Hi, next up I'd like us to do a small companion humanoid robot that really walks. It's for university labs and technical schools: they'll program it down to the joints, teach with it and show it to visitors. Today they choose between toys they can't program and machines that take two people to lift. We'd sell about 100 a year, and I need it built for around €8,000, including its share of any tooling in the first year.

It should stand about 650 mm tall, weigh no more than 12 kg and be no wider than 370 mm with its arms hanging, so that it fits the transport cases labs already have. I want 22 driven axes. Hip pitch, hip roll, knee and ankle pitch must each give 16 N m at peak, and it should walk at 1 m/s on a flat, dry indoor floor. Each hand carries 0.25 kg. Keep it on 24 V; an hour on a charge at an average of 120 W is enough. It has to take our standard charger (29.4 V, 2 A, 5.5 x 2.1 mm plug) and the computer the software team has picked: an 87 x 50 mm carrier, 25 mm deep, four holes at 78 x 42 mm, 12 V, 15 W.

It needs a face whose expression software can change, and it must see depth, hear people from any side, and talk. No switches or sockets on show. Still, anyone beside it has to be able to stop the motors with one hand, and so does a teacher across the room, and the computer must keep running when they do. People will twist its limbs while it's off, and that mustn't tear anything inside. And a lab should be able to repair a joint with hand tools instead of sending the robot back.

The designer's answer:

**What standing on one leg asks**

I share out the 22 axes first. A foot that can be placed freely needs six, so the legs take 12. Four in each arm and two in the neck use up the rest. The fingers get none: they are pinned segments, set by hand and held by the friction of coiled pins. A load is hung from them or laid in them.

The hardest steady load is hip roll on one leg. I expect about 2.35 kg a leg and 10.9 kg in all. Trunk, head and arms (6.2 kg) hang 71 mm from the standing hip and the free leg 142 mm: (6.2 × 0.071 + 2.35 × 0.142) × 9.81 = 7.6 N m. At the full 12 kg, with the extra in the trunk, it would be 8.4 N m. The ankle holds the weight over the middle of the foot, 28 mm ahead of its axis: 107 N × 0.028 m = 3.0 N m.

An arm held straight out, with its 1.0 kg taken at the elbow and 0.25 kg in the hand, needs 9.81 × (1.0 × 0.102 + 0.25 × 0.23) = 1.6 N m.

**Twenty drives from two diameters**

Bought bus servos would be simplest, but the size that fits a neck peaks at 2.9 N m, far below 16. I use two of them there and build the other twenty drives. One size throughout would be tidy, yet leg-size gears, motors and bearings would put about 0.5 kg more into the arms for torque they don't need. So there are two diameters:

- 48 mm, 34 long, for the legs: 36:1, 4 N m rated, 16 peak.
- 42 mm, 30 long, for the arms: 30:1, 2.2 rated, 9 peak.

Hip roll gets a third gear stage in the 48 mm housing: 80:1 and 8.3 N m rated. That covers 7.6 but not 8.4, so I hold the robot to 10.9 kg. With 0.25 kg in the far hand it is 8.1, so this drive's heat has to be tested. Ankle pitch gets three stages in the smaller diameter, 34 long: 72:1, 4.9 rated, 16 peak.

Each drive is a frameless motor, a planetary set and a thin crossed-roller bearing in a turned aluminium housing, with its driver board under the rear cover. Hip roll, knee, shoulder roll and elbow sit in forks. The second arm runs on a ball bearing, so at the knee a sideways moment is shared by bearings about 36 mm apart, not left to one that is 5 mm wide.

Four M3 screws on a leg flange, at about 2 kN each and a friction of 0.15, hold 10 N m at their 8.5 mm radius. That isn't 16. At hip pitch, hip roll and knee, two 4 mm pins of the planet carrier therefore stand in reamed holes: 16 / 0.017 = 940 N on each, or 75 MPa in shear. The housings' M2.5 screws, at about 1.35 kN each, hold 17 N m, but only 15 at ankle pitch, so they need pins too, which the model lacks.

**Hips, shoulders and 370 mm**

The hip pitch drives lie back to back in the pelvis, 10 mm apart, between two milled cheeks. Above stands a box of 6 mm aluminium plates. The shoulder pitch drives could hang outside the trunk, but that adds about 32 mm a side and takes the width to some 400 mm. They go inside, bolted to the side plates.

**An ankle without a motor in it**

A 42 mm drive on the ankle axis would foul the yoke: 21 + 12 = 33 mm, where the axis stands only 29 mm above the roll axis. It would also put weight where the leg swings fastest. I set it halfway down the shin and work the yoke through a crank and a link with equal 27 mm arms. With the toes 45° up the link stands only 22° from the crank, so it carries 16 / (0.027 × sin 22°) ≈ 1,580 N. Its smaller eye has 3 × 8 mm of metal beside the bush, which gives 66 MPa on average; with notch and press fit, its fatigue life is still to be calculated. It is 7075, like the shin plates, cranks, yoke plates and hip bracket. Most other links are 6061. The roll drive lies lengthwise in the shoe.

**A stop behind the hatch**

A red button on the chest would be plainest, but the brief wants no switches on show. Main switch, charge socket and a latching stop button sit behind a front hatch. The hatch itself is the strike plate: a slap rocks it 7° inward and drives the button home by 4 mm. Magnets bring it back, and a finger under its rim pulls it off. A stranger wouldn't know where to slap a navy hatch, so it is painted red and reads STOP, in letters sunk 0.9 mm and filled with white paint. A radio stop is in series. Both cut the drive supply and leave the computer's alone.

The face is a 5 inch display behind a smoked visor, since printed eyes couldn't change. A stereo camera sits above it and eight microphones lie under the crown. The speaker sounds down into the pelvis, far from them.

**Power down a moving leg**

A 24 V, 5 Ah pack would hold 120 Wh: just the hour when new, and less with age. So the pack has pairs of 3 Ah cells, which make 24 × 6 = 144 Wh. A leg with all six drives at their rating takes 9.8 A. Chaining that through the driver boards would overload their 6.5 A plugs, so one four-core bus runs down each limb, and each drive but the last has a tap. At the fork joints the bus goes through the 12.5 mm bore of the idler stub and makes one loose turn that takes the swing. Pegs stop head yaw, shoulder pitch, shoulder yaw and thigh yaw 4° past their range, and a metal nose stops the elbow past straight, so that twisting a dead robot doesn't wind up the cables.

**Making a hundred**

There are 32 different nylon pieces. At even €5,000 a mould, that is €160,000, or €1,600 on each of the first hundred robots: a fifth of the cost aim. They are sintered in PA12 instead, most of them painted. That also lets one piece hold bosses, ducts and hollows that a mould would have to split. Lenses and visor are printed in resin. Housings, flanges and cups are turned, the housings with all their bores in one chucking. Flat links are cut by laser and get their seats on the mill; blocks and brackets are milled. Gear sets, motors, bearings, battery and electronic modules are bought; driver and main boards are made to my layout.

**Closing it up, and opening it again**

The drives are built and tested first. Then come pelvis, base plate, battery tray, sides with shoulders, deck and neck, head, and on each side the leg from the hip down and then the arm. Trunk shells, battery and hatch close it. For service, a drive's cover comes off with three M2 screws and its board with two more. Many drives first have to come out of their cup, bracket or shell to bare those screws, and at the knee two bonded covers have to be prised off them. At a fork joint the second arm has to come off first, and its bearing is a press fit on the cover. A hip pitch drive comes out only once the leg is off and the cheeks are parted.

**Check against the brief**

- Height: met, 650 mm in its standing pose.
- Mass: not shown; I expect 10.9 of the 12 kg, still without shin covers, so it has to be weighed.
- Width: met, about 336 mm over the hands and 346 with the fingers straight.
- 22 axes: met. Programming each joint: open until the software interface is written.
- 16 N m: to be tested, once the housings have their pins. The idler crank's bearing takes 13.5 / 36.5 of the link's 1,580 N, or 580 N, against a static rating of 840 N. The ankle's pivot bearings take half each plus the foot's load, and hip pitch has no second bearing against the roll moment: both must first be checked against their ratings.
- 1 m/s: to be tested. A 277 mm leg needs about 1 / 0.277 × π/2 = 5.7 rad/s at the hip, or 325°/s, and 420 is there.
- 0.25 kg a hand: met at the shoulder (1.6 of 2.2 N m). Whether the finger pins' friction holds a hung load is to be tested, and the hands can't grip.
- An hour at 120 W and 24 V: to be tested; 144 Wh leave 24 in reserve, so the pack has to be replaced once a sixth is lost. Peak current: missed. A push-off with both legs takes 42 + 3 A and the pack gives 40, so the drives must be capped or the pack strengthened.
- Charger: met; seven cells in series fill at 29.4 V through a 5.5 x 2.1 mm socket, and 6 Ah at 2 A take 3 hours or more. Computer: met, on four posts at 78 x 42 mm, with over 30 mm of depth and 36 W at 12 V.
- Changeable face: met. Depth, hearing from every side and speech: to be tested.
- Hidden switches: met. Both stops, with the computer kept running: to be tested. The brief says anyone, so the hatch is red and reads STOP; the switches behind it stay hidden. From behind the robot it can't be seen, so users must still be shown, and the back needs a mark or a stop of its own.
- Twisting by hand: to be tested, also with the windings shorted, since a quick twist then loads the gears more. The hips, knees, ankles, shoulder rolls and head pitch have no pegs; I must trace whether their cables reach, or add stops.
- Repair with hand tools: to be tested, above all at the forks and hips. Stator and ring gear are bonded in, so behind its board a drive is swapped whole.
- Dry indoor floor: met; pelvis and shins are open, so it must stay dry.
- Safe for fingers: missed. They can be crushed beside the ankle link, so the shins need a cover. It has to clear the thigh with the knee at 120° and the heel lever with the toes down; its shape, room and weight have to be worked out.
- €8,000 at 100 a year: not costed. Two drive diameters, no moulds and bought neck servos serve it, but all parts and labour must be priced.

Three more weak spots stay open. There are no brakes, so the robot sinks when it is stopped. Someone beside it could be hit or pinched, so each driver board shorts its motor's windings when its supply goes. Three transistors do this, and a 10 µF capacitor holds up their gates: with 2 µA of leakage it loses 5 of its 10 V in 25 s, and by then the robot should be down. How slowly it sinks, whether gears and boards bear the jolt, and whether it still topples in mid-stride, has to be tested. Thigh yaw and ankle roll rely on screw friction up to about 10 N m, then slip onto loose pins; the arm drives do so at a lower torque. Their pin holes must be reamed too. And the controller must keep out of a few corners, such as a thigh far forward and inward, where it meets the trunk; those limits are still to be mapped and locked in.

**Not yet safe to stand beside**

The model that follows has no cover on its shins yet. Until it has one, the robot isn't released.

design.py (build123d, millimetres) builds the pieces and their assembly, and ends with product, the parts list, where each made piece names the folder of its shop programs. Part 1 of 5:

FILE: design.py
"""A 650 mm companion humanoid with 22 driven axes. Front is -y, its left side +x."""

import math
from contextlib import contextmanager
from functools import cache
from itertools import accumulate
from types import SimpleNamespace

from build123d import *


# ---------------------------------------------------------------- skeleton
HIP_X, THIGH, SHIN, ANKLE_DROP, ROLL_Z = 71, 125, 92, 29, 31
SHOULDER_X, SHOULDER_Z, UPPER_ARM, FOREARM = 135, 154, 102, 66  # heights on the trunk count from the hip axis
NECK_Z = 258
HIP_SPREAD, KNEE_BEND, ARM_SPREAD, ELBOW_BEND = 1.5, 18, 1.5, 10  # the standing pose, degrees
HIP_Z = ROLL_Z + (THIGH + SHIN * math.cos(math.radians(KNEE_BEND)) + ANKLE_DROP) * math.cos(math.radians(HIP_SPREAD))
RANGES = {  # from the straight pose; forward, outward and toes up count positive
    "head yaw": (-80, 80), "head pitch": (-25, 25),
    "shoulder pitch": (-60, 170), "shoulder roll": (-5, 110), "shoulder yaw": (-90, 90), "elbow": (0, 115),
    "hip pitch": (-40, 100), "hip roll": (-15, 40), "thigh yaw": (-45, 45), "knee": (0, 120), "ankle pitch": (-45, 45), "ankle roll": (-25, 25),
}
SIDES = {"left": 1, "right": -1}

# ---------------------------------------------------------------- fits and screws
LEAD, PRESS, SLIP, BOND, GAP, SEAM = 0.3, 0.04, 0.04, 0.06, 0.5, 0.3
RACE_FIT, RIM_PRESS = 0.008, 0.08  # k5 bearing journals; twice IT8 on the rims of the mid plates
THIN_FIT, THIN_PLAY = 0.004, 0.02  # the thin output bearings keep their clearance: a journal at the low end of k5, and a bonded H7 seat
BUSH_PRESS, BUSH_PLAY = 0.03, 0.055  # s7 outside; pressing takes 0.02 of the play
DOWEL_FIT, DOWEL_PLAY = 0.02, 0.03  # a hole that holds an m6 dowel pin is reamed so much smaller; one that slides onto a flange's dowels, so much wider
SEAT_PLAY, PRINT_PLAY = 0.03, 0.15  # for retaining compound round a bearing; for glue on each side of a printed piece
PITCH = {2: 0.4, 2.5: 0.45, 3: 0.5, 4: 0.7, 5: 0.8}  # ISO 261 coarse
CLEAR = {2: 2.4, 2.2: 2.6, 2.5: 2.9, 2.9: 3.4, 3: 3.4, 4: 4.5, 5: 5.5}  # ISO 273 medium
PILOT_HOLE = {2.2: 1.7, 2.9: 2.3}  # thread-forming screws in PA12
SINK = 2.24  # ISO 10642 head, times the thread
DRILL_POINT = 140

# ---------------------------------------------------------------- joint modules, two sizes
# name: its motor and gears; case: its housing; size: all else. stages, from the output on: ratio, planets, face width. idler: bore, outside, width, and how deep it lies in its arm. core: of its limb's bus.
LEG = SimpleNamespace(name="Leg", case="Leg", size="Leg", d=48, length=34, gears=12, stages=((4.5, 4, 5.4), (8, 3, 3)), hub=25, race=36, ring=37, stator=44, magnet=30, spigot=34, case_pcd=42,
                      pilot=8, pcd=17, screw=3, dowel=4, idler=(15, 24, 5, 5), arm=6, arm_hub=28, arm_width=28, arm_pitch=15, arm_screw=4, drive_pitch=9, pin_pitch=22, arm_pin=3, core=1.8,
                      cup=53, rim=60, rim_length=10, rim_pcd=54, rim_screw=3, motor=(0.13, 0.52), rated=4, peak=16, speed=420, grams=(6, 13, 26, 48, 54, 20))
ARM = SimpleNamespace(name="Arm", case="Arm", size="Arm", d=42, length=30, gears=8, stages=((4, 5, 3), (7.5, 3, 1.4)), hub=20, race=31, ring=32, stator=38, magnet=26, spigot=29, case_pcd=37,
                      pilot=6, pcd=14, screw=2.5, dowel=3, idler=(15, 21, 4, 3), arm=4, arm_hub=30, arm_width=22, arm_pitch=13, arm_screw=3, drive_pitch=6.6, pin_pitch=17, arm_pin=2.5, core=1.4,
                      cup=46, rim=52, rim_length=13, rim_pcd=47, rim_screw=2.5, motor=(0.086, 0.35), rated=2.2, peak=9, speed=480, grams=(5, 11, 16, 24, 39, 11))
HIP = SimpleNamespace(**vars(LEG) | dict(name="Hip", stages=((4, 5, 4.6), (4, 3, 2), (5, 3, 1)), rated=8.3, speed=360))
CALF = SimpleNamespace(**vars(ARM) | dict(name="Calf", case="Calf", length=34, gears=12, stages=((4, 5, 4.6), (4, 3, 2), (4.5, 3, 1)), idler=(10, 19, 5, 5), arm=5,
                                          rated=4.9, peak=16, speed=360, grams=(5, 11, 23, 36, 39, 11)))
LIP, RACE_WIDTH, RACE_SECTION, SPIGOT_HEIGHT = 1, 5, 2, 1
PLATE, CASE_SCREW, CASE_THREAD = 3, 2.5, 6
FACE = PLATE + GAP  # the output face stands this far off the housing
PILOT_HEIGHT, DOWEL_HEIGHT, FLANGE_COLLAR, COLLAR_STEP, SQUEEZE = 2, 2.5, 1, 1.5, 0.02
RING_WALL, CARRIER_PLATE, STAGE_GAP, TOOTH_GAP = 2.5, 1.2, 0.9, 0.2
# Motor end, as depths behind the gear set.
MID_PLATE, STATOR_SEAT, ROTOR_SEAT, ROTOR_BACK, STATOR_BACK, BOARD_SEAT = 1.2, 2.3, 1.6, 8.9, 10.2, 11.5
ROTOR_BEARING, ROTOR_D, ROTOR_WEB, POLE_PAIRS, AIR_GAP, SUN_D, SUN_SHANK, SUN_BORE = (8, 16, 5), 20, 2, 7, 0.3, 5, 4, 2
DRIVER_D, DRIVER_THICK, PHASE_R, PHASE_ANGLES, PHASE_PIN = 35, 0.8, 15.5, (0, 150, 210), 1
PROBE_R, PROBE_ANGLES, PROBE_PIN = 16, (225, 233), 0.5  # of the thermistor in the winding
PIN_SOCKET, BOARD_SCREW, BOARD_POST, BOARD_SCREW_R, BOARD_SCREW_ANGLES = 0.7, (2, 3), (4, 2.8), 14.9, (49, 247)  # a socket's hole is so much wider than its pin; post: diameter, depth of its thread
COVER, SKIRT, SKIRT_WALL, PORT_WIDTH, PORT_DEPTH, WINDOW_R = 1.3, 5, 1.2, 15, 2.5, 14
COVER_SCREW, COVER_SCREW_AT, COVER_SCREW_ANGLES, COVER_SINK = (2, 3), 2.9, (0, 130, 230), 4.7  # uneven, so that a cover fits one way only
STUB_BORE, COVER_HUB, BUS_GROOVE = 12.5, 27, (6.4, 0.5)  # the bore passes a bus plug, 12 x 2; groove: width, how far it reaches into the hub
RELIEF, RELIEF_SQUEEZE, CAN_CORE = (4.3, 2.5), 0.1, 0.8  # how deep the bush lies in the stub, its length; it squeezes each core by a tenth
SERVICE_LOOPS = {"hip roll": (8, 1.5), "knee": (12, 3), "shoulder roll": (11.5, 5), "elbow": (11.5, 5)}  # a turn of the bus on each idler arm: radius, how far toward the bridge it is centred
SENSE_PIN, SENSE_MAGNET, DRIVER_PLUG, LIGHT_PLUG_X, LINER = 1.5, (5, 1, 1), 15.6, 2, 0.5
RING_SCREW, STATOR_SCREW, STATOR_SCREW_AT, KEYWAY = (3, 6), (2, 3), 7.2, 1.1  # set screws on whose tips ring gear and stator slide in
RIM_ANGLE, RIM_THREAD, RIM_NOTCH = 55, 6, 5  # the four screws of a cup stand this far round from its cable notches
PEG, PEG_LENGTH, CUP_LIP, OVERRUN = 2.5, 8, 1.2, 4  # end stops, this many degrees past the range

# ---------------------------------------------------------------- pelvis and trunk frame
CHEEK_IN, CHEEK_OUT, CHEEK_DEPTH, CHEEK_BOTTOM = 30, 42, 66, -27
BAR_D, BAR_Y, BAR_HEIGHTS, BAR_SEAT, BAR_SCREW_X = 6, 28.5, (11, -5, -21), 9, 35
LOW_BAR_Y, CHEEK_CHIN, CHEEK_WAIST = 19.5, (25, 4.5), (-9, -17)  # below, the cheek narrows so that the thigh swings past; chin: half depth, corner
CHEEK_PAD, CHEEK_PAD_Z, BRACE = 1.5, (3, 24), (23, 29)  # raised round the screw of the upper bar
BASE_Z, FRAME_PLATE, FRAME_X, BASE_DEPTH, DECK_Z, DECK_DEPTH = 47, 6, 55, 64, 178, 50
CHEEK_SCREW_Y, FRAME_SCREW_Y, SHELL_SCREW_X, TRAY_SCREWS, SKID = 22, 14, 39, (46, -26), (22, 10, 4.5)  # skid: x, width, length
BATTERY, BATTERY_Y, TRAY_WALL, TRAY_FLARE = (96, 58, 70), 11, 2.2, (2.6, 1.5, 5)  # 7S2P pack of 18650 cells; flare: sideways, up and down, length
PANEL_Y, PANEL_SIZE, MAGNET_AT, HATCH_PEG_AT = -42, (76, 50), (26.5, 51), (17.5, 53.5)
HATCH_FOOT, HATCH_FULCRUM, STOP_STROKE = (13, 32, 45), 57, 4  # foot: x from and to, its lower edge; the hatch rocks on its upper edge
FINGER_WELL, HATCH_LIP = (24, -46.5, -34.8, 47), 0.9  # under the hatch: width, y from and to, top
HATCH_WORD_AT, HATCH_WORD = (15, 84, 2.4), (  # pitch, height and stroke; the paths of S, T, O and P, which are filled with white paint
    [[(4.5, 7), (-4.5, 7), (-4.5, 0), (4.5, 0), (4.5, -7), (-4.5, -7)]],
    [[(-4.5, 7), (4.5, 7)], [(0, 6), (0, -7)]],
    [[(-4.5, 7), (4.5, 7), (4.5, -7), (-4.5, -7), (-4.5, 7)]],
    [[(-4.5, -7), (-4.5, 7), (4.5, 7), (4.5, 0), (-4, 0)]])
FAN, FAN_HOLES, FAN_Z, VENT, VENT_PITCH = (40, 10), 32, 96, (17, 3.5), 7  # the vents lie behind the arms
SPEAKER, SPEAKER_SCREW_Y = (42, 34, 12), 23
COMPUTER, COMPUTER_Z, COMPUTER_HOLES = (87, 50), 137, (78, 42)
MAIN_BOARD, MAIN_BOARD_AT, MAIN_BOARD_HOLES = (84, 48, 1.6), (21, 153), (76, 40)
BOARD_STAY, BOARD_STAY_HEIGHT = (41, 9.5), 10  # two bosses tie the wall under the main board and its inertial sensor to the deck

PLUG_HEIGHT, PLUGS = 9, {  # on the main board, seen from behind
    "battery": (0, -18), "left leg": (-27, -17), "left arm": (-14.1, -17), "right arm": (14.1, -17), "right leg": (27, -17),
    "stop": (-38, -10), "radio stop": (-28.7, 21), "charge": (-38, -1), "computer": (-38, 10),
    "main switch": (38, -12), "fan": (38, -4), "chest light": (38, 4), "back light": (38, 12), "neck": (19, 20), "head": (29, 20)}

# ---------------------------------------------------------------- trunk shells: height, half width, front, back, fullness
WALL = 2.5
TRUNK = [(29, 46, -31, 30, 3.2), (31, 53, -37, 36, 3.2), (37, 62, -44, 43, 3.2), (47, 72, -51, 50, 3.2), (60, 81, -57, 55, 3.2), (78, 86, -61, 58, 3.2),
         (100, 90, -64, 60, 3.2), (128, 92.5, -66, 61, 3.2), (154, 93, -64, 60, 3.1), (173, 91, -60, 57, 3), (187, 85, -54, 51, 2.9),
         (198, 73, -46, 44, 2.8), (206, 55, -36, 35, 2.6), (209.5, 36, -25, 24, 2.4), (210.5, 20, -14, 14, 2.2)]
HATCH, BACK_PANEL = (90, 104, 20), (107, 175, 22)  # width, top, corner
LIGHT_BAR, LIGHT_BAR_Z = (58, 6), 115
CLAMP_X, BEZEL_D, BEZEL_FROM, BEZEL_TO, COLLAR_D = 49, 58, 68, 99.5, 75
BEZEL_SCREW_X, BEZEL_LOOP = 71.2, (25.2, 77, 96.1)  # the bus rolls in a U behind it: radius, x of its two legs

# ---------------------------------------------------------------- neck and head; heights on the head count from its pitch axis
SERVO, SERVO_AXIS, HORN_D, HORN_PCD, SERVO_HOLES = (45, 25, 32), 10, 20, 14, ((21, 31), 10)
NECK_BEARING, NECK_HOUSING, NECK_PCD, NECK_TOP = (25, 37, 7), (50, 19), 44, 234
NECK_D, COLUMN_D, COLUMN_BORE, NECK_STEP, NECK_SCREWS = 50, 36, 20.5, 207, (7, 12.5)
FORK_SHEET, FORK_DEPTH, FORK_HUB, FORK_CABLE = 3, 34, 22, 15
NECK_FLANGE, NECK_PEG_R, NECK_NOTCH = 44.4, 20.9, (21.7, 3.1)  # the end stop; notch: where its round ends' centres lie, their radius
HEAD = [(-62, 86, -23, 97, 3.2), (-57, 89.5, -25.5, 102, 3.1), (-45, 94, -28.5, 110, 3), (-25, 97.5, -30.5, 117, 2.9), (0, 99, -31, 120, 2.9), (20, 98, -30.5, 119, 2.9),
        (38, 92.5, -26.5, 114, 2.8), (52, 82, -19, 105, 2.7), (62, 66, -6, 91, 2.6), (68.5, 44, 11, 73, 2.4), (71.5, 20, 27, 56, 2.2), (72, 9, 35, 48, 2)]  # y, half width, bottom, top, fullness
HEAD_MID, HEAD_SEAM, NECK_OPENING = 37, -30, (54, 86, 12)
FACE_Y, FACE_SIZE, FACE_FULL, VISOR_RISE = -62, (80, 53.5), 3.3, 14
POD, POD_Z, POD_FRONT, LENS_X, LENS_D = (40, 22), 82, -76, 9.5, 8
EAR_Z, EAR_D, EAR_X, EAR_RING, EAR_RISE = 35, 56, 101.5, (51, 41), 4
DISPLAY, DISPLAY_Z, DISPLAY_HOLES, DISPLAY_POST, CARRIER_FRONT = (121, 8, 77), 27, (112, 68), 7.5, -42
CARRIER_DECK, CARRIER_FOOT, CHIN_SCREWS = 38, -12, (47, -36)
BEAM, BEAM_END, EAR_SCREW, HEAD_TAB, HEAD_LIP = (12, 10), 91, (-12, 43), 2.5, (3, 1.6)  # the shells' fixings under the ear caps, and the lip in their seam
MIC_D, MIC_AT, MIC_PCD, MIC_PORT, MIC_GASKET, MIC_SQUEEZE = 60, (6, 111), 52, 1.5, 1.5, 0.5

# ---------------------------------------------------------------- arm; heights count from shoulder, elbow and wrist in turn
BALL_R, BALL_HALF, BALL_FULL, SHOULDER_RING, BOSS_D = 28.5, 33, 2.3, 47, 36
SHOULDER_BRIDGE, ARM_BRIDGE, ELBOW_FORK, ELBOW_BRIDGE = 29, 7, 28.5, (23, 11)
ARM_LIGHT, STEM_WIDTH = (39, 31), 26
CAP_SCREW_R, CAP_SCREW_DROP = 12.8, 23.5
CUFF_D, CUFF_WALL, CUFF_TOP, CUFF_EDGE, CUFF_SKIRT, CUFF_ARCH = 59, 2, -30.5, -67, -80, 40
CUFF_SCREW_ANGLE, CUFF_SCREW_Z, CUFF_LIGHT, CUFF_LIGHT_Z = 30, -59.5, (21, 4.4), -63
CUFF_RING, CUFF_RING_Z = (52.4, 5), -35.5  # bore and height; it ties the two halves at the top
BARREL_D, ELBOW_CAP, STRAP, STRAP_SPAN, ELBOW_NOSE = 46.4, (42, 10.5), (14, 24.4, 26.4), (-38, 55), 28.5  # strap: width, radius, height of the face under its upper screw; nose: height over the axis
STRAP_SCREWS, STRAP_SCREW_Z = (-25, 30), -11.5  # angles, and how far behind the housing's face, where its wall is thick
FOREARM_ROWS = [(-FOREARM, 18, -16, 16, 2.5), (-52, 19, -16.4, 17, 2.5), (-38, 19.3, -16.5, 18, 2.5), (-22, 17.7, -16.5, 18, 2.5), (-8, 17.4, -16.5, 18, 2.5)]
WRIST_SPIGOT, WRIST_SCREWS, WRIST_FLUTE, WRIST_ARCH, PALM_TOP = 16, (21, -19), (6, 6, 1.6), (22, 4), -13  # flute: diameter, x, depth
PALM_DEPTH, PALM_DISC, PALM_DISC_AT, PALM_COVER, PALM_COVER_SCREWS = 32, 31, (-3, -33), (21, 1.6, 1.2), (6, -3.5)  # cover: diameter, thickness, how deep it lies
PALM_SEAM, PALM_DIMPLES = ((18, -17.5), (23.5, -30), (23.5, -47)), ((10.5, -18.5), (14.5, -19))
KNUCKLE, KNUCKLE_SLANT, THUMB, THUMB_SLANT = (21, -58), -12, (-18, -41), -40
FINGER_PITCH, DIGIT, TONGUE, PHALANX, FINGER_TIP, CURL = 10.6, 10, 4, 16.5, 15, 30
DIGIT_PIN, DIGIT_BORE = 2, 1.95  # a coiled pin, 2.2 when free, springs into the printed hole

# ---------------------------------------------------------------- leg; heights count from hip, knee and ankle in turn
HIP_RING, HIP_RING_BACK, HIP_BOSS, HIP_NOTCH, HIP_NOTCHES = 54, 12, 28, (5.4, 2.5), range(-120, 121, 30)
LEG_FORK, LEG_FORK_END, THIGH_BLOCK_TOP, THIGH_DISC, KNEE_BRIDGE, KNEE_BRIDGE_TOP = 33, 5.5, -28, 4, 11, -86
THIGH_COVER, THIGH_CUFF, CUFF_SEAM, THIGH_CUFF_TOP, SCALLOP = (36, 31.5, 22), 68, -82, -47, -61  # cover: width, face, flat
THIGH_COVER_EDGE = 25.5  # where the cuff's room thins the cover, its edges end blunt, this far from the thigh's axis
THIGH_SCREW, THIGH_STUD, THIGH_STUD_Z = (13, -39), (10, 6), -38.5
INNER_STUD = 4  # lower, with a sunk screw, to pass the pelvis
KNEE_SCREW_ANGLES, KNEE_CAP, KNEE_GAP, KNEE_COVER, KNEE_COVER_SPAN = (-38, 0, 38), 44, 48, (44, 55), (84, 234)
KNEE_GUARD, KNEE_GUARD_SPAN, KNEE_RIB_X = (28, 50.6, 54), (-50, 60), 10  # width, diameter, diameter over the ribs
SHIN_X, CALF_AXIS, TIE, STRUT_SCREWS, STRUT_HUB, STRUT_NOSE = 17, (-14, -46), (-26, -22), ((-14, -72.5), (-5, -76)), 13, 11
CRANK, CRANK_ANGLE, CRANK_HUB, CRANK_BOSS, LINK_WIDTH, LINK_THICK, LINK_PLAY = 27, -6, 24, 9, 6, 8, 0.2
CRANK_EYE, HEEL_EYE = (6, 8, 11), (8, 10, 14)  # pin, bush, eye; at peak torque, with the toes right up, the link carries 1580 N
PIN_SCREW, PIN_THREAD, PIN_WASHER, SLEEVE_D = 5, 10, (5.3, 10, 1), 11
PIVOT_BEARING, HEEL_BEARING, HEEL_PIN, PIVOT_SEAT = (8, 19, 6), (8, 16, 5), 20, 5
YOKE_HALF, YOKE_PLATE, YOKE_FRONT, YOKE_BACK, YOKE_HEIGHT, YOKE_BOSS = 21.5, 6, -14, 20, 24, 24
YOKE_SCREWS, YOKE_SCREW_Z = (-6, 10), 7  # a driver reaches them over the edge of the shoe
SOLE, FOOT_PLATE, ROLL_FOOT, HEEL_POST, ROLL_SCREW_X, HEEL_SCREW_X = 3, 6, (54, 11, 11), (28, 6), 22.5, 9
SHOE_MID, SHOE_WALL = -18, 2.2
SHOE = [(9, 38, -106, 50, 2.9), (20, 38, -104.5, 50, 2.9), (30, 36.5, -99, 49, 2.9), (38, 33.5, -89, 47, 2.9), (46, 29.5, -77, 44.5, 3),
        (53, 24, -65, 40, 3), (58, 18, -53, 30, 3), (60.5, 12, -43, 14, 3), (61.2, 6, -32, -2, 2.6)]  # height, half width, toe, heel, fullness
SHOE_NOTCH, TOE_LIGHT, TOE_LIP = (-13, 35, 31), (18, 6, 3), 14  # light: width, height, depth
SHOE_THROAT = (46, -35)  # width, front edge; with the toes right up, the bus passes between this edge and the shin's strut
TOE_LIGHT_SPOT, TOE_LIGHT_TILT = (-96.5, 32), 35  # y and z on the skin; it looks so far up
TOE_CAP, TOE_SEAM_Y, TOE_APEX_Y = (61, 39, 38, 8), -91, -50  # its outline at the seam: width at the floor and on top, height, corner; its edges run toward the apex
HEEL_PANEL, HEEL_RISE, HEEL_SLOTS, HEEL_MARKS = (31, 22), 1.2, (18, 1.6, (30, 33.5)), (1.4, 6, 6, 43)  # slots: width, height, where; marks: width, height, x, z
INSTEP_RECESS, FLANK_RECESS = (20, 7, -75), (18, 9, 26, 20)  # width, length, y; length, height, y, z
CREASE, SHOE_CREASES = 0.9, (  # beside the instep and over the heel: three points on the skin, and the way that it faces there
    (((21.5, -86, 35), (24, -60, 47.5), (25.5, -27, 51)), (7, -3, 7)),
    (((19.5, 37, 47), (24.5, 38.5, 35), (29, 36.5, 24)), (8, 6, 3)))
SHOE_SCREWS, TOE_SCREW = ((29, -58), (-29, -58), (28, 21), (-28, 21)), (0, -94)


# ================================================================ modelling helpers
def polar(r, angle):
    return r * math.cos(math.radians(angle)), r * math.sin(math.radians(angle))


def facing(origin, out, up=None):
    """A place whose z points along out, and whose y along up."""
    up = Vector(up or ((0, 0, 1) if abs(out[2]) < 0.9 else (0, 1, 0)))
    return Plane(origin, x_dir=up.cross(Vector(out)), z_dir=out).location


def square_of(pcd, z=0, start=45):
    return [Pos(*polar(pcd / 2, start + 90 * k), z) for k in range(4)]


def corners(x, y):
    return [(a * x, b * y) for a in (-1, 1) for b in (-1, 1)]


def turned(profile):
    """A solid of revolution about z from (radius, z) corners."""
    with BuildPart() as part:
        with BuildSketch(Plane.XZ):
            Polygon(*profile, align=None)
        revolve(axis=Axis.Z)
    return part.part


def ring(outer, inner, z0, z1):
    return turned([(inner / 2, z0), (outer / 2, z0), (outer / 2, z1), (inner / 2, z1)])


def block(x0, x1, y0, y1, z0, z1):
    return Solid.make_box(abs(x1 - x0), abs(y1 - y0), abs(z1 - z0), Plane((min(x0, x1), min(y0, y1), min(z0, z1))))


def prism(face, plane, start, end):
    """A flat outline laid on a plane and drawn out between two distances along its normal."""
    return Solid.extrude((plane.offset(start) * face).face(), plane.z_dir * (end - start))


def hull(*circles):
    """The outline of a band stretched round circles (x, y, radius), given anticlockwise."""
    ways = [math.degrees(math.atan2(b[1] - a[1], b[0] - a[0]) - math.acos((a[2] - b[2]) / math.dist(a[:2], b[:2]))) for a, b in zip(circles, circles[1:] + circles[:1])]
    at = lambda c, angle: Vector(c[0], c[1]) + polar(c[2], angle)
    edges = []
    for k, c in enumerate(circles):
        middle = ways[k - 1] + (ways[k] - ways[k - 1]) % 360 / 2
        edges += [Edge.make_three_point_arc(at(c, ways[k - 1]), at(c, middle), at(c, ways[k])), Edge.make_line(at(c, ways[k]), at(circles[(k + 1) % len(circles)], ways[k]))]
    return Face(Wire(edges))


def outline(points, radius):
    """A polygon with round corners; a third number gives a corner its own radius."""
    with BuildSketch() as sketch:
        Polygon(*[p[:2] for p in points], align=None)
        for p in points:
            if r := p[2] if len(p) > 2 else radius:
                fillet(sketch.vertices().sort_by_distance((*p[:2], 0))[0], r)
    return sketch.sketch.face()


def rounded(width, height, radius, x=0, y=0):
    return outline([(x + a * width / 2, y + b * height / 2) for a, b in ((-1, -1), (1, -1), (1, 1), (-1, 1))], radius)


def disc(d, x=0, y=0):
    return Face(Wire.make_circle(d / 2, Plane((x, y, 0))))


def fan(r, start, end):
    return Face(Wire([Edge.make_line((0, 0), polar(r, start)), Edge.make_three_point_arc(polar(r, start), polar(r, (start + end) / 2), polar(r, end)), Edge.make_line(polar(r, end), (0, 0))]))


def blended(face, radius):
    """The outline with its inside corners rounded, as a cutter leaves them."""
    return Face(face.outer_wire().offset_2d(radius).offset_2d(-radius))


def slot(width, height, x=0, y=0):
    r, a, b = min(width, height) / 2, max(width - height, 0) / 2, max(height - width, 0) / 2
    return hull((x - a, y - b, r), (x + a, y + b, r))


def seam_line(points, width):
    """A narrow band along the arc through three points."""
    with BuildSketch() as sketch:
        SlotArc(Edge.make_three_point_arc(*points), width)
    return sketch.face()


def kinks(face):
    """The corners of a face's outline that aren't tangent."""
    edges = face.outer_wire().order_edges()
    spots = [b.position_at(0) for a, b in zip(edges, [*edges[1:], edges[0]]) if a.tangent_at(1).dot(b.tangent_at(0)) < 0.999]
    return [v for v in face.vertices() if any((Vector(v) - p).length < 1e-4 for p in spots)]


def plain(d, depth, sink=0, blind=False):
    """A drilled hole from z = 0 down, with a countersink or lead-in of that diameter."""
    r, mouth = d / 2, max(sink, d) / 2
    point = r / math.tan(math.radians(DRILL_POINT / 2)) * blind
    return turned([(0, 0), (mouth, 0), *([(r, r - mouth)] if mouth > r else []), (r, -depth), (0, -depth - point)])


def clearance(d, depth, sunk=False):
    return plain(CLEAR[d], depth, round(SINK * d + 0.1, 1) * sunk)


def seat(d, depth):
    return plain(d, depth, d + 2 * LEAD)


def counterbored(d, depth, head, head_depth):
    return turned([(0, 0), (head / 2, 0), (head / 2, -head_depth), (CLEAR[d] / 2, -head_depth), (CLEAR[d] / 2, -depth), (0, -depth)])


def tapped(d, depth):
    """A blind thread, drilled three pitches deeper."""
    core, end = (d - PITCH[d]) / 2, depth + 3 * PITCH[d]
    return turned([(0, 0), (d / 2, 0), (d / 2, -depth), (core, -depth), (core, -end), (0, -end - core / math.tan(math.radians(DRILL_POINT / 2)))])


def cut(tool, *places):
    add([place * tool for place in places or [Pos()]], mode=Mode.SUBTRACT)


def join(tool, *places):
    add([place * tool for place in places or [Pos()]])


def keep(tool):
    add(tool, mode=Mode.INTERSECT)


# ---------------------------------------------------------------- sculpted skins
def section(z, half, lo, hi, full, mid):
    """A superellipse at height z: half wide at y = mid, reaching from y = lo to hi."""
    edges = []
    for reach, way in ((hi - mid, 1), (lo - mid, -1)):
        turns = [k * math.pi / 400 for k in range(401)]
        fine = [Vector(way * half * math.copysign(abs(math.cos(t)) ** (2 / full), math.cos(t)), mid + reach * (math.sin(t) ** (2 / full) if 0 < k < 400 else 0), z) for k, t in enumerate(turns)]
        run = [0, *accumulate((b - a).length for a, b in zip(fine, fine[1:]))]
        points = [fine[0]]
        for k in range(1, 12):
            s = run[-1] * k / 12
            i = next(i for i, r in enumerate(run) if r > s) - 1
            points.append(fine[i] + (fine[i + 1] - fine[i]) * ((s - run[i]) / (run[i + 1] - run[i])))
        ways = [Vector(0, sign * way * run[-1] / 12, 0) for sign in (1, -1)]
        edges.append(Edge.make_spline([*points, fine[-1]], ways, parameters=list(range(13)), scale=False))
    return Wire(edges)


def even(rows, count):
    """Rows at even steps on curves through the given ones that never overshoot them."""
    steps = [math.hypot(b[0] - a[0], max(abs(v - u) for u, v in zip(a[1:4], b[1:4]))) for a, b in zip(rows, rows[1:])]
    rates = [[(v - u) / h for u, v in zip(a, b)] for a, b, h in zip(rows, rows[1:], steps)]
    slopes = [rates[0], *([2 * p * q / (p + q) if p * q > 0 else 0 for p, q in zip(a, b)] for a, b in zip(rates, rates[1:])), rates[-1]]
    out = []
    for i in range(count):
        s, k = i * sum(steps) / (count - 1), 0
        while k < len(steps) - 1 and s > steps[k]:
            s, k = s - steps[k], k + 1
        t, h = s / steps[k], steps[k]
        out.append([(1 + 2 * t) * (1 - t) ** 2 * a + t * (1 - t) ** 2 * h * p + t * t * (3 - 2 * t) * b + t * t * (t - 1) * h * q for a, b, p, q in zip(rows[k], rows[k + 1], slopes[k], slopes[k + 1])])
    return out


def skin(rows, inset=0, mid=0, count=20, at=Plane.XY):
    """A smooth solid through rows (z, half width, y from, y to, fullness), or the same drawn in by a wall."""
    rows, inner = even(rows, count), []
    for k, row in enumerate(rows):
        a, b = rows[max(k - 1, 0)], rows[min(k + 1, count - 1)]
        slopes = [way * (b[i] - a[i]) / (b[0] - a[0]) for i, way in ((1, 1), (2, -1), (3, 1))]
        mean = sum(slopes) / 3
        shift = inset * mean / math.hypot(1, mean)
        shrink = [inset * math.hypot(1, s) - s * shift for s in slopes]
        inner.append((row[0] + shift, row[1] - shrink[0], row[2] + shrink[1], row[3] - shrink[2], row[4]))
    return Solid.make_loft([at * section(*row, mid) for row in inner])


FRONT = Plane.XZ  # outlines seen from the front; their normal points forward
ALONG_Y = Plane(origin=(0, 0, 0), x_dir=(-1, 0, 0), z_dir=(0, 1, 0))
SIDE = Plane.YZ


# ================================================================ standard parts
SCREW_HEADS = {"ISO4762": {2: (3.8, 2), 2.5: (4.5, 2.5), 3: (5.5, 3), 4: (7, 4), 5: (8.5, 5)}, "ISO7380": {2.5: (4.7, 1.4), 3: (5.7, 1.65), 4: (7.6, 2.2)},
               "ISO7045": {2: (4, 1.6)}, "TAPPING": {2.2: (4.2, 1.8), 2.9: (5.5, 2.4)}}
CAP, BUTTON, SUNK, PAN, SET, TAPPING = "ISO4762", "ISO7380", "ISO10642", "ISO7045", "ISO4026", "TAPPING"  # every screw in metal is set with thread locker


def make_screw(standard, d, length):
    r = d / 2
    tip = [(0, -length), (0.2 * r, -length), (r, 0.8 * d - length)] if standard == TAPPING else [(0, -length), (0.76 * r, -length), (r, 0.12 * d - length)]
    if standard == SUNK:
        top, head = 0, [(r, r - SINK * r), (SINK * r, 0)]
    elif standard == SET:
        top, head = 0, [(r, 0)]
    else:
        across, top = SCREW_HEADS[standard][d]
        head = [(r, 0), (across / 2, 0), *([(across / 2, top)] if standard == CAP else [(across / 2, 0.15 * top), (0.42 * across, 0.55 * top), (0.24 * across, top)])]
    with BuildPart() as screw:
        add(turned([*tip, *head, (0, top)]))
        with BuildSketch(Plane.XY.offset(top)):
            RegularPolygon((0.29 if standard == SET else 0.36) * d, 6)
        extrude(amount=-0.4 * d, mode=Mode.SUBTRACT)
    return screw.part


def make_bearing_ring(size, inner, split=None):
    bore, outside, width, *_ = size
    split = split or bore + 0.32 * (outside - bore)
    return ring(split, bore, 0, width) if inner else ring(outside, split + 0.3, 0, width)


def make_dowel(d, length):
    r = d / 2
    return turned([(0, 0), (r - 0.2, 0), (r, 0.4), (r, length - 0.4), (r - 0.2, length), (0, length)])


# ================================================================ joint module
# Origin: the housing's front face, z along the output, the cable ports on y.
def gear_end(m):
    return -LIP - RACE_WIDTH - m.gears


def half_span(m):
    """From the middle of a module to the inner face of either fork arm."""
    return m.length / 2 + FACE


def ratio_of(m):
    return round(math.prod(stage[0] for stage in m.stages))


def housing_profile(m):
    r, back, end, spigot = m.d / 2, COVER - m.length, gear_end(m), m.spigot / 2 - SLIP
    lip, race, mid, stator, cover = m.hub / 2 + 3, (m.race + THIN_PLAY) / 2, m.stator / 2 - 0.5, m.stator / 2, m.stator / 2 + 0.5
    return [(lip, SPIGOT_HEIGHT), (spigot - LEAD, SPIGOT_HEIGHT), (spigot, SPIGOT_HEIGHT - LEAD), (spigot, 0), (r - LEAD, 0), (r, -LEAD), (r, back),
            (cover + LEAD, back), (cover, back + LEAD), (cover, back + SKIRT + 0.2), (stator, back + SKIRT + 0.7), (stator, end - STATOR_SEAT), (mid, end - STATOR_SEAT),
            (mid, end), (m.ring / 2 + LEAD, end), (m.ring / 2, end + LEAD), (m.ring / 2, -LIP - RACE_WIDTH), (race, -LIP - RACE_WIDTH + 0.5), (race, -LIP), (lip, -LIP)]


def cable_ports(m):
    return block(-PORT_WIDTH / 2, PORT_WIDTH / 2, -m.d, m.d, COVER - m.length, COVER - m.length + PORT_DEPTH)


def ring_screw_places(m, r):
    return [facing((way * r, 0, gear_end(m) + m.gears / 2), (way, 0, 0)) for way in (-1, 1)]


def stator_screw_place(m, r):
    return facing((r, 0, gear_end(m) - STATOR_SCREW_AT), (1, 0, 0))


def round_places(r, angles, z):
    return [facing((*polar(r, angle), z), (*polar(1, angle), 0)) for angle in angles]


def cover_screw_places(m, r):
    return round_places(r, COVER_SCREW_ANGLES, COVER - m.length + COVER_SCREW_AT)


def strap_screw_places(r, k=None):
    """Two threads in the side of a small housing; at the elbow they take the strap."""
    return round_places(r, [180 + angle for angle in (STRAP_SCREWS if k is None else STRAP_SCREWS[k:k + 1])], STRAP_SCREW_Z)


def make_housing(m):
    with BuildPart() as housing:
        add(turned(housing_profile(m)))
        cut(tapped(CASE_SCREW, CASE_THREAD), *square_of(m.case_pcd))
        cut(plain(RING_SCREW[0], (m.d - m.ring) / 2 + 1), *ring_screw_places(m, m.d / 2))
        cut(plain(STATOR_SCREW[0], (m.d - m.stator) / 2 + 1), stator_screw_place(m, m.d / 2))
        cut(plain(CLEAR[COVER_SCREW[0]], COVER_SCREW[1], COVER_SINK), *cover_screw_places(m, m.d / 2))
        if m is ARM:
            cut(plain(CASE_SCREW, (m.d - m.ring) / 2 + 1), *strap_screw_places(m.d / 2))
        cut(cable_ports(m))
    return housing.part


def flange_profile(m):
    r, pilot, back = (m.hub + THIN_FIT) / 2, (m.pilot - SLIP) / 2, -LIP - RACE_WIDTH
    return [(0, FACE + PILOT_HEIGHT), (pilot - LEAD, FACE + PILOT_HEIGHT), (pilot, FACE + PILOT_HEIGHT - LEAD), (pilot, FACE), (r - LEAD, FACE), (r, FACE - LEAD),
            (r, back), (m.hub / 2 + COLLAR_STEP, back), (m.hub / 2 + COLLAR_STEP, back - FLANGE_COLLAR), (0, back - FLANGE_COLLAR)]


def dowel_places(m, z):
    return [Pos(0, way * m.pcd / 2, z) for way in (-1, 1)]


def make_flange(m):
    back = -LIP - RACE_WIDTH - FLANGE_COLLAR
    with BuildPart() as flange:
        add(turned(flange_profile(m)))
        cut(plain(m.screw, FACE - back), *square_of(m.pcd, FACE))
        cut(plain(m.dowel, FACE - back), *dowel_places(m, FACE))
    return flange.part


def clamp_ring_profile(m):
    """It stands proud of the flange, so that the link's screws squeeze the bearing's inner ring between it and the collar."""
    r, bore, top = m.hub / 2 + COLLAR_STEP, m.hub / 2 + SLIP, FACE + SQUEEZE
    return [(bore, top), (r, top), (r, -LIP), (bore + LEAD, -LIP), (bore, LEAD - LIP)]


def make_clamp_ring(m):
    return turned(clamp_ring_profile(m))


def make_output_ring(m, inner):
    return make_bearing_ring((m.hub, m.race, RACE_WIDTH), inner, m.hub + 2 * RACE_SECTION)


def make_ring_gear(m):
    """Bonded in, hard against the bearing's outer ring."""
    front, half = -LIP - RACE_WIDTH, RING_SCREW[0] / 2 + 0.05
    with BuildPart() as gear:
        add(ring(m.ring - BOND, m.ring - 2 * RING_WALL, gear_end(m), front))
        for way in (-1, 1):
            cut(block(way * (m.ring / 2 - KEYWAY), way * m.ring, -half, half, front - m.gears / 2 - half, front))
    return gear.part


def gear_stages(m):
    """Of each stage: the top and bottom of its planets, its sun's diameter, and how many planets it has."""
    top = -LIP - RACE_WIDTH - FLANGE_COLLAR - CARRIER_PLATE
    for ratio, count, width in m.stages:
        yield top, top - width, (m.ring - 2 * RING_WALL) / (ratio - 1), count
        top -= width + STAGE_GAP


def make_planet_carrier(m):
    """Two pins drive the flange and clock what it carries; a third reaches back through the suns to the encoder."""
    back, pitch, stages = -LIP - RACE_WIDTH - FLANGE_COLLAR, m.ring - 2 * RING_WALL, list(gear_stages(m))
    shoulder = gear_end(m) - ROTOR_BACK - LEAD
    with BuildPart() as carrier:
        join(plain(pitch - 2, CARRIER_PLATE), Pos(0, 0, back))
        for top, bottom, sun, count in stages:
            join(plain((pitch - sun) / 2 - 2 * TOOTH_GAP, top - bottom), *[Pos(*polar((pitch + sun) / 4, 90 + 360 * k / count), top) for k in range(count)])
        for top, bottom, sun, _ in stages[:-1]:
            join(plain(sun, top - bottom), Pos(0, 0, top))
            join(plain(pitch - 2, STAGE_GAP), Pos(0, 0, bottom))
        join(plain(m.dowel + PRESS / 2, FACE + DOWEL_HEIGHT - back), *dowel_places(m, FACE + DOWEL_HEIGHT))
        join(plain(SENSE_PIN, back - shoulder), Pos(0, 0, back))
        join(plain(SENSE_MAGNET[1] - SLIP, SENSE_MAGNET[2]), Pos(0, 0, shoulder))
    return carrier.part


def hexagon(across):
    return outline([polar(across / math.sqrt(3), 60 * k) for k in range(6)], 0)


def make_sun(m):
    *_, (top, bottom, sun, _) = gear_stages(m)
    end, web = gear_end(m) - ROTOR_BACK, gear_end(m) - ROTOR_BACK + ROTOR_WEB
    with BuildPart() as shaft:
        add(ring(sun, SUN_BORE, bottom, top - TOOTH_GAP))
        add(ring(SUN_D, SUN_BORE, web, bottom))
        add(prism(hexagon(SUN_SHANK - BOND), Plane.XY, end, web))
        cut(plain(SUN_BORE, ROTOR_WEB), Pos(0, 0, web))
    return shaft.part


# From here to the output's magnet, z = 0 is the rear face of the gear set.
def mid_plate_profile(m):
    r, stub, bore, end = (m.stator - 1 + RIM_PRESS) / 2, (ROTOR_BEARING[0] + RACE_FIT) / 2, SUN_D / 2 + LEAD, -ROTOR_SEAT - ROTOR_BEARING[2]
    return [(bore, 0), (r - LEAD, 0), (r, -LEAD), (r, -MID_PLATE), (stub + 1, -MID_PLATE), (stub + 1, -ROTOR_SEAT), (stub, -ROTOR_SEAT), (stub, end + LEAD), (stub - LEAD, end), (bore, end)]


def make_mid_plate(m):
    return turned(mid_plate_profile(m))


def rotor_hub_profile():
    r, bore, mouth, floor = (ROTOR_D - BOND) / 2, (ROTOR_BEARING[1] + SEAT_PLAY) / 2, -ROTOR_SEAT - 0.2, -ROTOR_SEAT - ROTOR_BEARING[2]
    drilled = SUN_SHANK / 2 - 0.05
    return [(bore + LEAD, mouth), (r - LEAD, mouth), (r, mouth - LEAD), (r, -ROTOR_BACK), (drilled, -ROTOR_BACK), (drilled, ROTOR_WEB - ROTOR_BACK),
            (bore - 1, ROTOR_WEB - ROTOR_BACK), (bore - 1, floor), (bore, floor), (bore, mouth - LEAD)]


def make_rotor_hub():
    """Slides onto its bearing and the sun's hexagon with retaining compound, so that no force passes the balls."""
    with BuildPart() as hub:
        add(turned(rotor_hub_profile()))
        cut(prism(hexagon(SUN_SHANK), Plane.XY, -ROTOR_BACK, ROTOR_WEB - ROTOR_BACK))
    return hub.part


def make_magnet_ring(m):
    return ring(m.magnet, ROTOR_D, -ROTOR_BACK, -STATOR_SEAT)


def stator_pins():
    """Place and diameter of the three phase pins and the thermistor's two, as the board sees them."""
    return [(polar(PHASE_R, angle), PHASE_PIN) for angle in PHASE_ANGLES] + [(polar(PROBE_R, angle), PROBE_PIN) for angle in PROBE_ANGLES]


BOARD_AT = Pos(0, 0, -BOARD_SEAT) * Rot(0, 180, 0)
BOARD_SCREW_SPOTS = [polar(BOARD_SCREW_R, angle) for angle in BOARD_SCREW_ANGLES]


def board_post_places(z=0):
    return [BOARD_AT * Pos(x, y, z) for x, y in BOARD_SCREW_SPOTS]


def make_stator(m):
    """Laminations with a keyway, end windings, and a terminal ring with two threaded posts for the driver board, which plugs onto its pins."""
    r, bore, terminal, half = (m.stator - BOND) / 2, m.magnet / 2 + AIR_GAP, PHASE_R - 1.5, STATOR_SCREW[0] / 2 + 0.05
    with BuildPart() as stator:
        add(turned([(bore, -STATOR_SEAT), (bore + 0.7, -STATOR_SEAT), (bore + 1.2, -ROTOR_SEAT), (r - 2, -ROTOR_SEAT), (r - 1.5, -STATOR_SEAT), (r, -STATOR_SEAT), (r, -ROTOR_BACK),
                    (r - 1.2, -ROTOR_BACK), (r - 1.2, -STATOR_BACK), (terminal, -STATOR_BACK), (terminal, -ROTOR_BACK - GAP), (bore, -ROTOR_BACK - GAP)]))
        cut(block(m.stator / 2 - KEYWAY, m.stator, -half, half, -ROTOR_BACK, -STATOR_SEAT))
        for (x, y), d in stator_pins():
            join(plain(2 * d, GAP), Pos(-x, y, -STATOR_BACK))
            join(plain(d, BOARD_SEAT - STATOR_BACK + DRIVER_THICK + 2), Pos(-x, y, -STATOR_BACK))
        join(plain(BOARD_POST[0], BOARD_SEAT - ROTOR_BACK - GAP), *board_post_places())
        cut(plain(BOARD_SCREW[0], BOARD_POST[1]), *board_post_places())
    return stator.part


def make_output_magnet():
    """The only two-pole magnet in a module: the rotor's fourteen poles cancel on the axis, and Hall sensors read them at the rim."""
    outside, bore, thick = SENSE_MAGNET
    return ring(outside, bore, -ROTOR_BACK - LEAD - thick, -ROTOR_BACK - LEAD)


def make_driver_board():
    """The bare board, its component side up; it lies face down in the module."""
    with BuildPart() as board:
        with BuildSketch():
            Circle(DRIVER_D / 2)
            for spot, d in stator_pins():
                with Locations(spot):
                    Circle((d + PIN_SOCKET) / 2, mode=Mode.SUBTRACT)
            with Locations(*BOARD_SCREW_SPOTS):
                Circle(BOARD_SCREW[0] / 2 + 0.1, mode=Mode.SUBTRACT)
        extrude(amount=DRIVER_THICK)
    return board.part


def stub_shoulder(m):
    """Its diameter, and its height over the cover."""
    bore, _, width, sunk = m.idler
    return bore + 2, FACE + sunk - width


def cover_profile(m, idler):
    r, skirt, face, back = m.d / 2, (m.stator + 1 - SLIP) / 2, COVER - m.length, -m.length
    stub, inside, end = (m.idler[0] + RACE_FIT) / 2, m.stator / 2 + 0.5 - SKIRT_WALL, -m.length - FACE - m.idler[3]
    rim = [(inside, face), (inside, face + SKIRT), (skirt - LEAD, face + SKIRT), (skirt, face + SKIRT - LEAD), (skirt, face), (r, face), (r, back + LEAD), (r - LEAD, back)]
    if not idler:
        return [(0, face), *rim, (0, back)]
    shoulder, height = stub_shoulder(m)[0] / 2 - SLIP, stub_shoulder(m)[1]
    journal = [(shoulder, back - height + LEAD), (shoulder - LEAD * 1.5, back - height), (stub, back - height), (stub, end + LEAD), (stub - LEAD, end)]
    if m is CALF:  # no cable passes its idler
        return [(0, face), *rim, (shoulder, back), *journal, (0, end)]
    hub, top = COVER_HUB / 2 - SLIP, back - height + GAP
    return [(STUB_BORE / 2, face), *rim, (hub, back), (hub, top + LEAD), (hub - LEAD, top), (shoulder, top), *journal, (STUB_BORE / 2 + LEAD, end), (STUB_BORE / 2, end + LEAD)]


def make_cover(m, idler):
    """A slip fit, held by three screws through the housing's wall. The bus socket lies open in its window on +y, the light's on -y; an idler's groove leads the bus over the plug to its bore."""
    face, (width, depth) = COVER - m.length, BUS_GROOVE
    with BuildPart() as cover:
        add(turned(cover_profile(m, idler)))
        cut(block(-PORT_WIDTH / 2, PORT_WIDTH / 2, -m.d, m.d, face, face + SKIRT))
        for way in (-1, 1):
            cut(prism(rounded(PORT_WIDTH, m.d, 3.2, 0, way * (WINDOW_R + m.d / 2)), Plane.XY, -m.length, face))
        if idler and m is not CALF:
            cut(block(-width / 2, width / 2, 0, m.d, -m.length - depth, face))
        cut(plain(COVER_SCREW[0], COVER_SCREW[1] + GAP), *cover_screw_places(m, m.d / 2))
    return cover.part


def make_strain_relief(m):
    """Split, and squeezed into the stub: it grips each of the four cores, so that they flex only in the loop beyond it."""
    depth, length = RELIEF
    top, apart = COVER - m.length - depth, m.core / 2 + LEAD
    with BuildPart() as bush:
        join(plain(STUB_BORE + 2 * RELIEF_SQUEEZE, length), Pos(0, 0, top))
        for way in (-1, 1):
            cut(plain(round(m.core * (1 - RELIEF_SQUEEZE), 1), length), Pos(way * apart, 0, top))
            cut(plain(round(CAN_CORE * (1 - RELIEF_SQUEEZE), 1), length), Pos(0, way * apart, top))
    return bush.part


def loop_room(joint, plane, start, end):
    """Under a joint's cap, for the turn of the bus; the arm leaves toward the plane's -y."""
    r, drop = SERVICE_LOOPS[joint]
    cut(prism(disc(2 * r + 4, 0, -drop), plane, start, end))


# ---------------------------------------------------------------- the faces by which links take a module
def case_seat(m, at):
    """Spigot bore and four countersunk holes in the plate that lies on the housing's face."""
    cut(seat(m.spigot, PLATE), at * facing((0, 0, 0), (0, 0, -1)))
    cut(clearance(CASE_SCREW, PLATE, sunk=True), *[at * p for p in square_of(m.case_pcd, PLATE)])

def flange_seat(m, at, thick, hole=None, pilot=None, play=0, reamed=False):
    """Pilot bore, two dowel holes and four screw holes in what lies on the output flange. reamed: the dowels fit closely, and take the torque in shear."""
    under = Rot(180, 0, 0)
    cut(plain(m.pilot, pilot, m.pilot + 2 * LEAD, blind=True) if pilot else seat(m.pilot + play, thick), at * Pos(0, 0, FACE) * under)
    drilled = plain(m.dowel + 0.1, DOWEL_HEIGHT + GAP, blind=True) if thick > 4 else plain(m.dowel + 0.1, thick)
    cut(seat(m.dowel + DOWEL_PLAY, thick) if reamed else drilled, *[at * p * under for p in dowel_places(m, FACE)])
    cut(hole or clearance(m.screw, thick, sunk=True), *[at * p for p in square_of(m.pcd, FACE + thick)])


def idler_seat(m):
    """Seat for the idler bearing, open toward -z; it is deeper than the ring lies, which finds its place before the compound sets."""
    _, outside, _, sunk = m.idler
    cut(seat(outside + SEAT_PLAY, sunk + LEAD), Rot(180, 0, 0))
    cut(plain(outside - 2, m.arm), Pos(0, 0, m.arm))


def peg_place(m, angle, z=0):
    return Pos(*polar(m.spigot / 2 - PEG / 2 - 0.15, angle), z)


def peg_seat(m, at, *angles):
    """Holes for the end stop's peg, in what lies on the output flange."""
    cut(plain(PEG, PEG_LENGTH - FACE + CUP_LIP + 0.1, blind=True), *[at * peg_place(m, angle, FACE) * Rot(180, 0, 0) for angle in angles])


def arm_reach(m, reach):
    return reach + (LEG_FORK_END if m is LEG else ARM_BRIDGE / 2)


def arm_screw_seat(m):
    """How far over a drive arm's inner face the heads of its two screws lie."""
    return m.arm - 2.4 * (m is LEG)


def make_fork_arm(m, reach, idler):
    """One side of a fork: the inner face on z = 0, the bridge end toward -y. Two spring pins hand a drive arm's torque to the bridge."""
    pair = lambda pitch: [Pos(way * pitch / 2, -reach, m.arm) for way in (-1, 1)]
    with BuildPart() as arm:
        with BuildSketch() as sketch:
            Circle(m.arm_hub / 2)
            with Locations((0, -arm_reach(m, reach) / 2)):
                Rectangle(m.arm_width, arm_reach(m, reach))
            fillet(kinks(sketch.face()), 2)
        extrude(amount=m.arm)
        if idler:
            idler_seat(m)
            cut(clearance(m.arm_screw, m.arm, sunk=m is LEG), *pair(m.arm_pitch))
        else:
            flange_seat(m, Pos(0, 0, -FACE), m.arm, reamed=m is LEG)
            cut(counterbored(m.arm_screw, m.arm, 8, m.arm - arm_screw_seat(m)) if m is LEG else clearance(m.arm_screw, m.arm), *pair(m.drive_pitch))
            cut(plain(m.arm_pin, m.arm), *pair(m.pin_pitch))
        if m is ARM:
            cut(plain(2, m.arm), Pos(0, -CAP_SCREW_DROP if reach == SHOULDER_FORK and not idler else CAP_SCREW_R, m.arm))
    return arm.part


def fork_places(pitch, z, face, along_x):
    """Where a pair of screws or pins stands on one side of a fork's bridge."""
    out = math.copysign(1, face)
    return [facing((face, a, z), (out, 0, 0)) if along_x else facing((a, face, z), (0, out, 0)) for a in (-pitch / 2, pitch / 2)]


def fork_seat(m, z, drive, along_x=False):
    """The holes in a bridge; drive: where the face for the drive arm lies."""
    cut(tapped(m.arm_screw, 7.5), *fork_places(m.drive_pitch, z, drive, along_x), *fork_places(m.arm_pitch, z, -drive, along_x))
    cut(plain(m.arm_pin, 6.5, blind=True), *fork_places(m.pin_pitch, z, drive, along_x))


def cup_profile(m):
    r, rim, bore, end, lip = m.cup / 2, m.rim / 2, m.d / 2 + 0.1, -m.length - 0.2, m.hub / 2 + COLLAR_STEP + LEAD
    return [(lip, PLATE), (r - LEAD, PLATE), (r, PLATE - LEAD), (r, end + m.rim_length), (rim - LEAD, end + m.rim_length), (rim, end + m.rim_length - LEAD), (rim, end + LEAD), (rim - LEAD, end),
            (bore + LEAD, end), (bore, end + LEAD), (bore, 0), (m.spigot / 2 + LEAD, 0), (m.spigot / 2, LEAD), (m.spigot / 2, CUP_LIP), (lip, CUP_LIP)]


def rim_places(m, z=0):
    """The four screws of a cup, seen from the side that it is screwed to."""
    return [Pos(x, y, z) for x, y in corners(*polar(m.rim_pcd / 2, 90 - RIM_ANGLE))]


def cuff_screw_places(r, z):
    return [facing((x, y, z), (x, y, 0)) for x, y in corners(*polar(r, CUFF_SCREW_ANGLE))]


def cup_depth(m):
    return m.length + 0.2


PEG_ANGLE = {"thigh yaw": 90, "shoulder yaw": 180, "shoulder pitch": 90}  # in mid-range, on the cup's face


def make_cup(m, joint):
    """Holds a module by its face and hands the load back to a plate behind it; the ends of the notch in its lip stop the joint's peg"""
    end, (low, high), r = -cup_depth(m), RANGES[joint], m.spigot / 2 - SLIP
    half = (high - low) / 2 + OVERRUN + math.degrees(math.asin(PEG / 2 / peg_place(m, 0).position.X))
    with BuildPart() as cup:
        add(turned(cup_profile(m)))
        with BuildSketch(Plane.XY.offset(CUP_LIP)) as notch:
            add(fan(r, PEG_ANGLE[joint] - half, PEG_ANGLE[joint] + half))
            fillet([v for v in notch.vertices() if Vector(v.X, v.Y).length > 1], PEG / 2 + 0.05)
        extrude(amount=PLATE - CUP_LIP, mode=Mode.SUBTRACT)
        cut(clearance(CASE_SCREW, PLATE, sunk=True), *square_of(m.case_pcd, PLATE))
        cut(tapped(m.rim_screw, RIM_THREAD), *[p * Rot(180, 0, 0) for p in rim_places(m, end)])
        cut(block(-PORT_WIDTH / 2, PORT_WIDTH / 2, -m.rim, m.rim, end, end + RIM_NOTCH))
        for way in (-1, 1):
            cut(block(-m.rim / 2, m.rim / 2, way * (m.cup / 2 + 0.2), way * m.rim, end, end + m.rim_length))
        if joint == "shoulder yaw":
            cut(plain(2, m.rim / 2 - m.d / 2 + 1), *cuff_screw_places(m.rim / 2, CUFF_SCREW_Z + SHOULDER_BRIDGE + ARM_BRIDGE + FACE))
        if joint == "shoulder pitch":
            cut(plain(2, m.rim / 2 - m.d / 2 + 1), *round_places(m.rim / 2, (0, 180), BEZEL_SCREW_X - SHOULDER_FACE_X))
    return cup.part


# ================================================================ pelvis
HIP_PITCH_AT = facing((CHEEK_OUT - PLATE, 0, 0), (1, 0, 0))
BAR_PLACES = [(way * y, z) for way in (-1, 1) for y, z in zip((BAR_Y, BAR_Y, LOW_BAR_Y), BAR_HEIGHTS)]
BAR_LENGTH = 2 * (CHEEK_IN + BAR_SEAT)
CABLE_HOLE, CABLE_BORE, CHEEK_CABLES = 13, 7, ((0, 37), (25, 21), (-25, 21))  # a plug passes before the split grommet goes in


def make_cheek():
    half, (chin, corner), (low, high) = CHEEK_DEPTH / 2, CHEEK_CHIN, CHEEK_PAD_Z
    rear = [(chin, CHEEK_BOTTOM, corner), (chin, CHEEK_WAIST[1], 0), (half, CHEEK_WAIST[0]), (half, BASE_Z)]
    with BuildPart() as cheek:
        with BuildSketch() as sketch:
            add(outline([*rear, *[(-y, *more) for y, *more in rear[::-1]]], 2))
            add(rounded(CHEEK_DEPTH + 2 * CHEEK_PAD, high - low, 1, 0, (high + low) / 2))
        add(prism(blended(sketch.face(), 3.2), SIDE, CHEEK_IN, CHEEK_OUT), mode=Mode.REPLACE)
        inner = lambda y, z: facing((CHEEK_IN, y, z), (-1, 0, 0))
        cut(seat(LEG.d + 0.2, CHEEK_OUT - PLATE - CHEEK_IN), inner(0, 0))
        case_seat(LEG, HIP_PITCH_AT)
        cut(plain(BAR_D + 0.1, BAR_SEAT + GAP, BAR_D + 2 * LEAD, blind=True), *[inner(y, z) for y, z in BAR_PLACES])
        cut(plain(CABLE_HOLE, CHEEK_OUT - CHEEK_IN), *[inner(y, z) for y, z in CHEEK_CABLES])
        cut(clearance(2.5, CHEEK_DEPTH / 2 + CHEEK_PAD - BAR_Y), *bar_screw_places(1))
        cut(tapped(4, 9), *[Pos((CHEEK_IN + CHEEK_OUT) / 2, way * CHEEK_SCREW_Y, BASE_Z) for way in (-1, 1)])
    return cheek.part


def bar_screw_places(side):
    """The middle bars have no screws: they are shut in between the cheeks."""
    return [facing((side * BAR_SCREW_X, way * y, z), (0, way, 0)) for way in (-1, 1) for y, z in zip((CHEEK_DEPTH / 2 + CHEEK_PAD, CHEEK_CHIN[0]), BAR_HEIGHTS[::2])]


def bar_profile():
    r, end = BAR_D / 2, BAR_LENGTH / 2
    return [(0, end), (r - LEAD, end), (r, end - LEAD), (r, LEAD - end), (r - LEAD, -end), (0, -end)]


def make_pelvis_bar():
    with BuildPart() as bar:
        add(turned(bar_profile()))
        cut(plain(2.5, BAR_D), *[facing((0, BAR_D / 2, way * BAR_SCREW_X), (0, 1, 0)) for way in (-1, 1)])
    return bar.part


def make_cable_clip():
    """A round saddle, slid in between the two upper bars and bonded; its hole takes a cable tie."""
    span = (BAR_HEIGHTS[0] - BAR_HEIGHTS[1]) / 2
    with BuildPart() as clip:
        add(prism(disc(2 * span - 3), FRONT, -3, 4.5))
        fillet(clip.edges().sort_by(Axis.Y)[0], 1)
        cut(plain(5, 7.5), facing((0, -4.5, 0), (0, -1, 0)))
        cut(plain(BAR_D + 2 * PRINT_PLAY, 20), *[facing((10, 0, way * span), (1, 0, 0)) for way in (-1, 1)])
    return clip.part


def make_pelvis_brace():
    """Bonded on the upper bar, it keeps fingers off the legs' cables; drawn for the rear."""
    half, (low, top), bar = CHEEK_IN - PRINT_PLAY, BRACE, BAR_HEIGHTS[0]
    with BuildPart() as brace:
        add(block(-half, half, BAR_Y - 1.5, BAR_Y + 1.5, bar, top))
        add(prism(rounded(5.5, top - low, 1, BAR_Y + 1.25, (top + low) / 2), SIDE, -half, half))
        cut(plain(BAR_D + 2 * PRINT_PLAY, 2 * CHEEK_IN), facing((CHEEK_IN, BAR_Y, bar), (1, 0, 0)))
        cut(plain(3, 1), facing((0, BAR_Y + 1.5, low - 4), (0, 1, 0)))
    return brace.part


# ================================================================ hip and thigh; origin at the hip's centre
HIP_ROLL_AT = facing((0, -LEG.length / 2, 0), (0, -1, 0))
HIP_FLANGE_AT = Pos(-HIP_X, 0, 0) * HIP_PITCH_AT
THIGH_YAW_AT = facing((0, 0, KNEE_BRIDGE_TOP + FACE), (0, 0, -1))
THIGH_DISC_Z = KNEE_BRIDGE_TOP + FACE + cup_depth(LEG)
HIP_SCREW_GRIP = 2.5


def make_hip_bracket():
    """A ring round the roll module, with a pad on the pitch module's flange."""
    pad = HIP_X - CHEEK_OUT + PLATE - FACE
    with BuildPart() as bracket:
        with BuildSketch() as sketch:
            Circle(HIP_RING / 2)
            with Locations((-pad / 2, 0)):
                Rectangle(pad, HIP_BOSS)
            fillet([v for v in kinks(sketch.face()) if v.X > 1 - pad], 4.5)
        add(prism(sketch.face(), FRONT, -HIP_RING_BACK, LEG.length / 2 + PLATE), mode=Mode.REPLACE)
        cut(seat(LEG.d + 0.2, LEG.length / 2 + HIP_RING_BACK), facing((0, HIP_RING_BACK, 0), (0, 1, 0)))
        for angle in HIP_NOTCHES:
            cut(block(LEG.d / 2 - 1, HIP_RING / 2 + 1, HIP_RING_BACK - HIP_NOTCH[1], HIP_RING_BACK, -HIP_NOTCH[0] / 2, HIP_NOTCH[0] / 2), Rot(0, angle, 0))
        case_seat(LEG, HIP_ROLL_AT)
        flange_seat(LEG, HIP_FLANGE_AT, 8, counterbored(LEG.screw, 8, 6, 8 - HIP_SCREW_GRIP), reamed=True)
        cut(plain(6.5, 8), *[facing((HIP_RING / 2, y, z), (1, 0, 0)) for y, z in corners(*polar(LEG.pcd / 2, 45))])  # for the driver
    return bracket.part
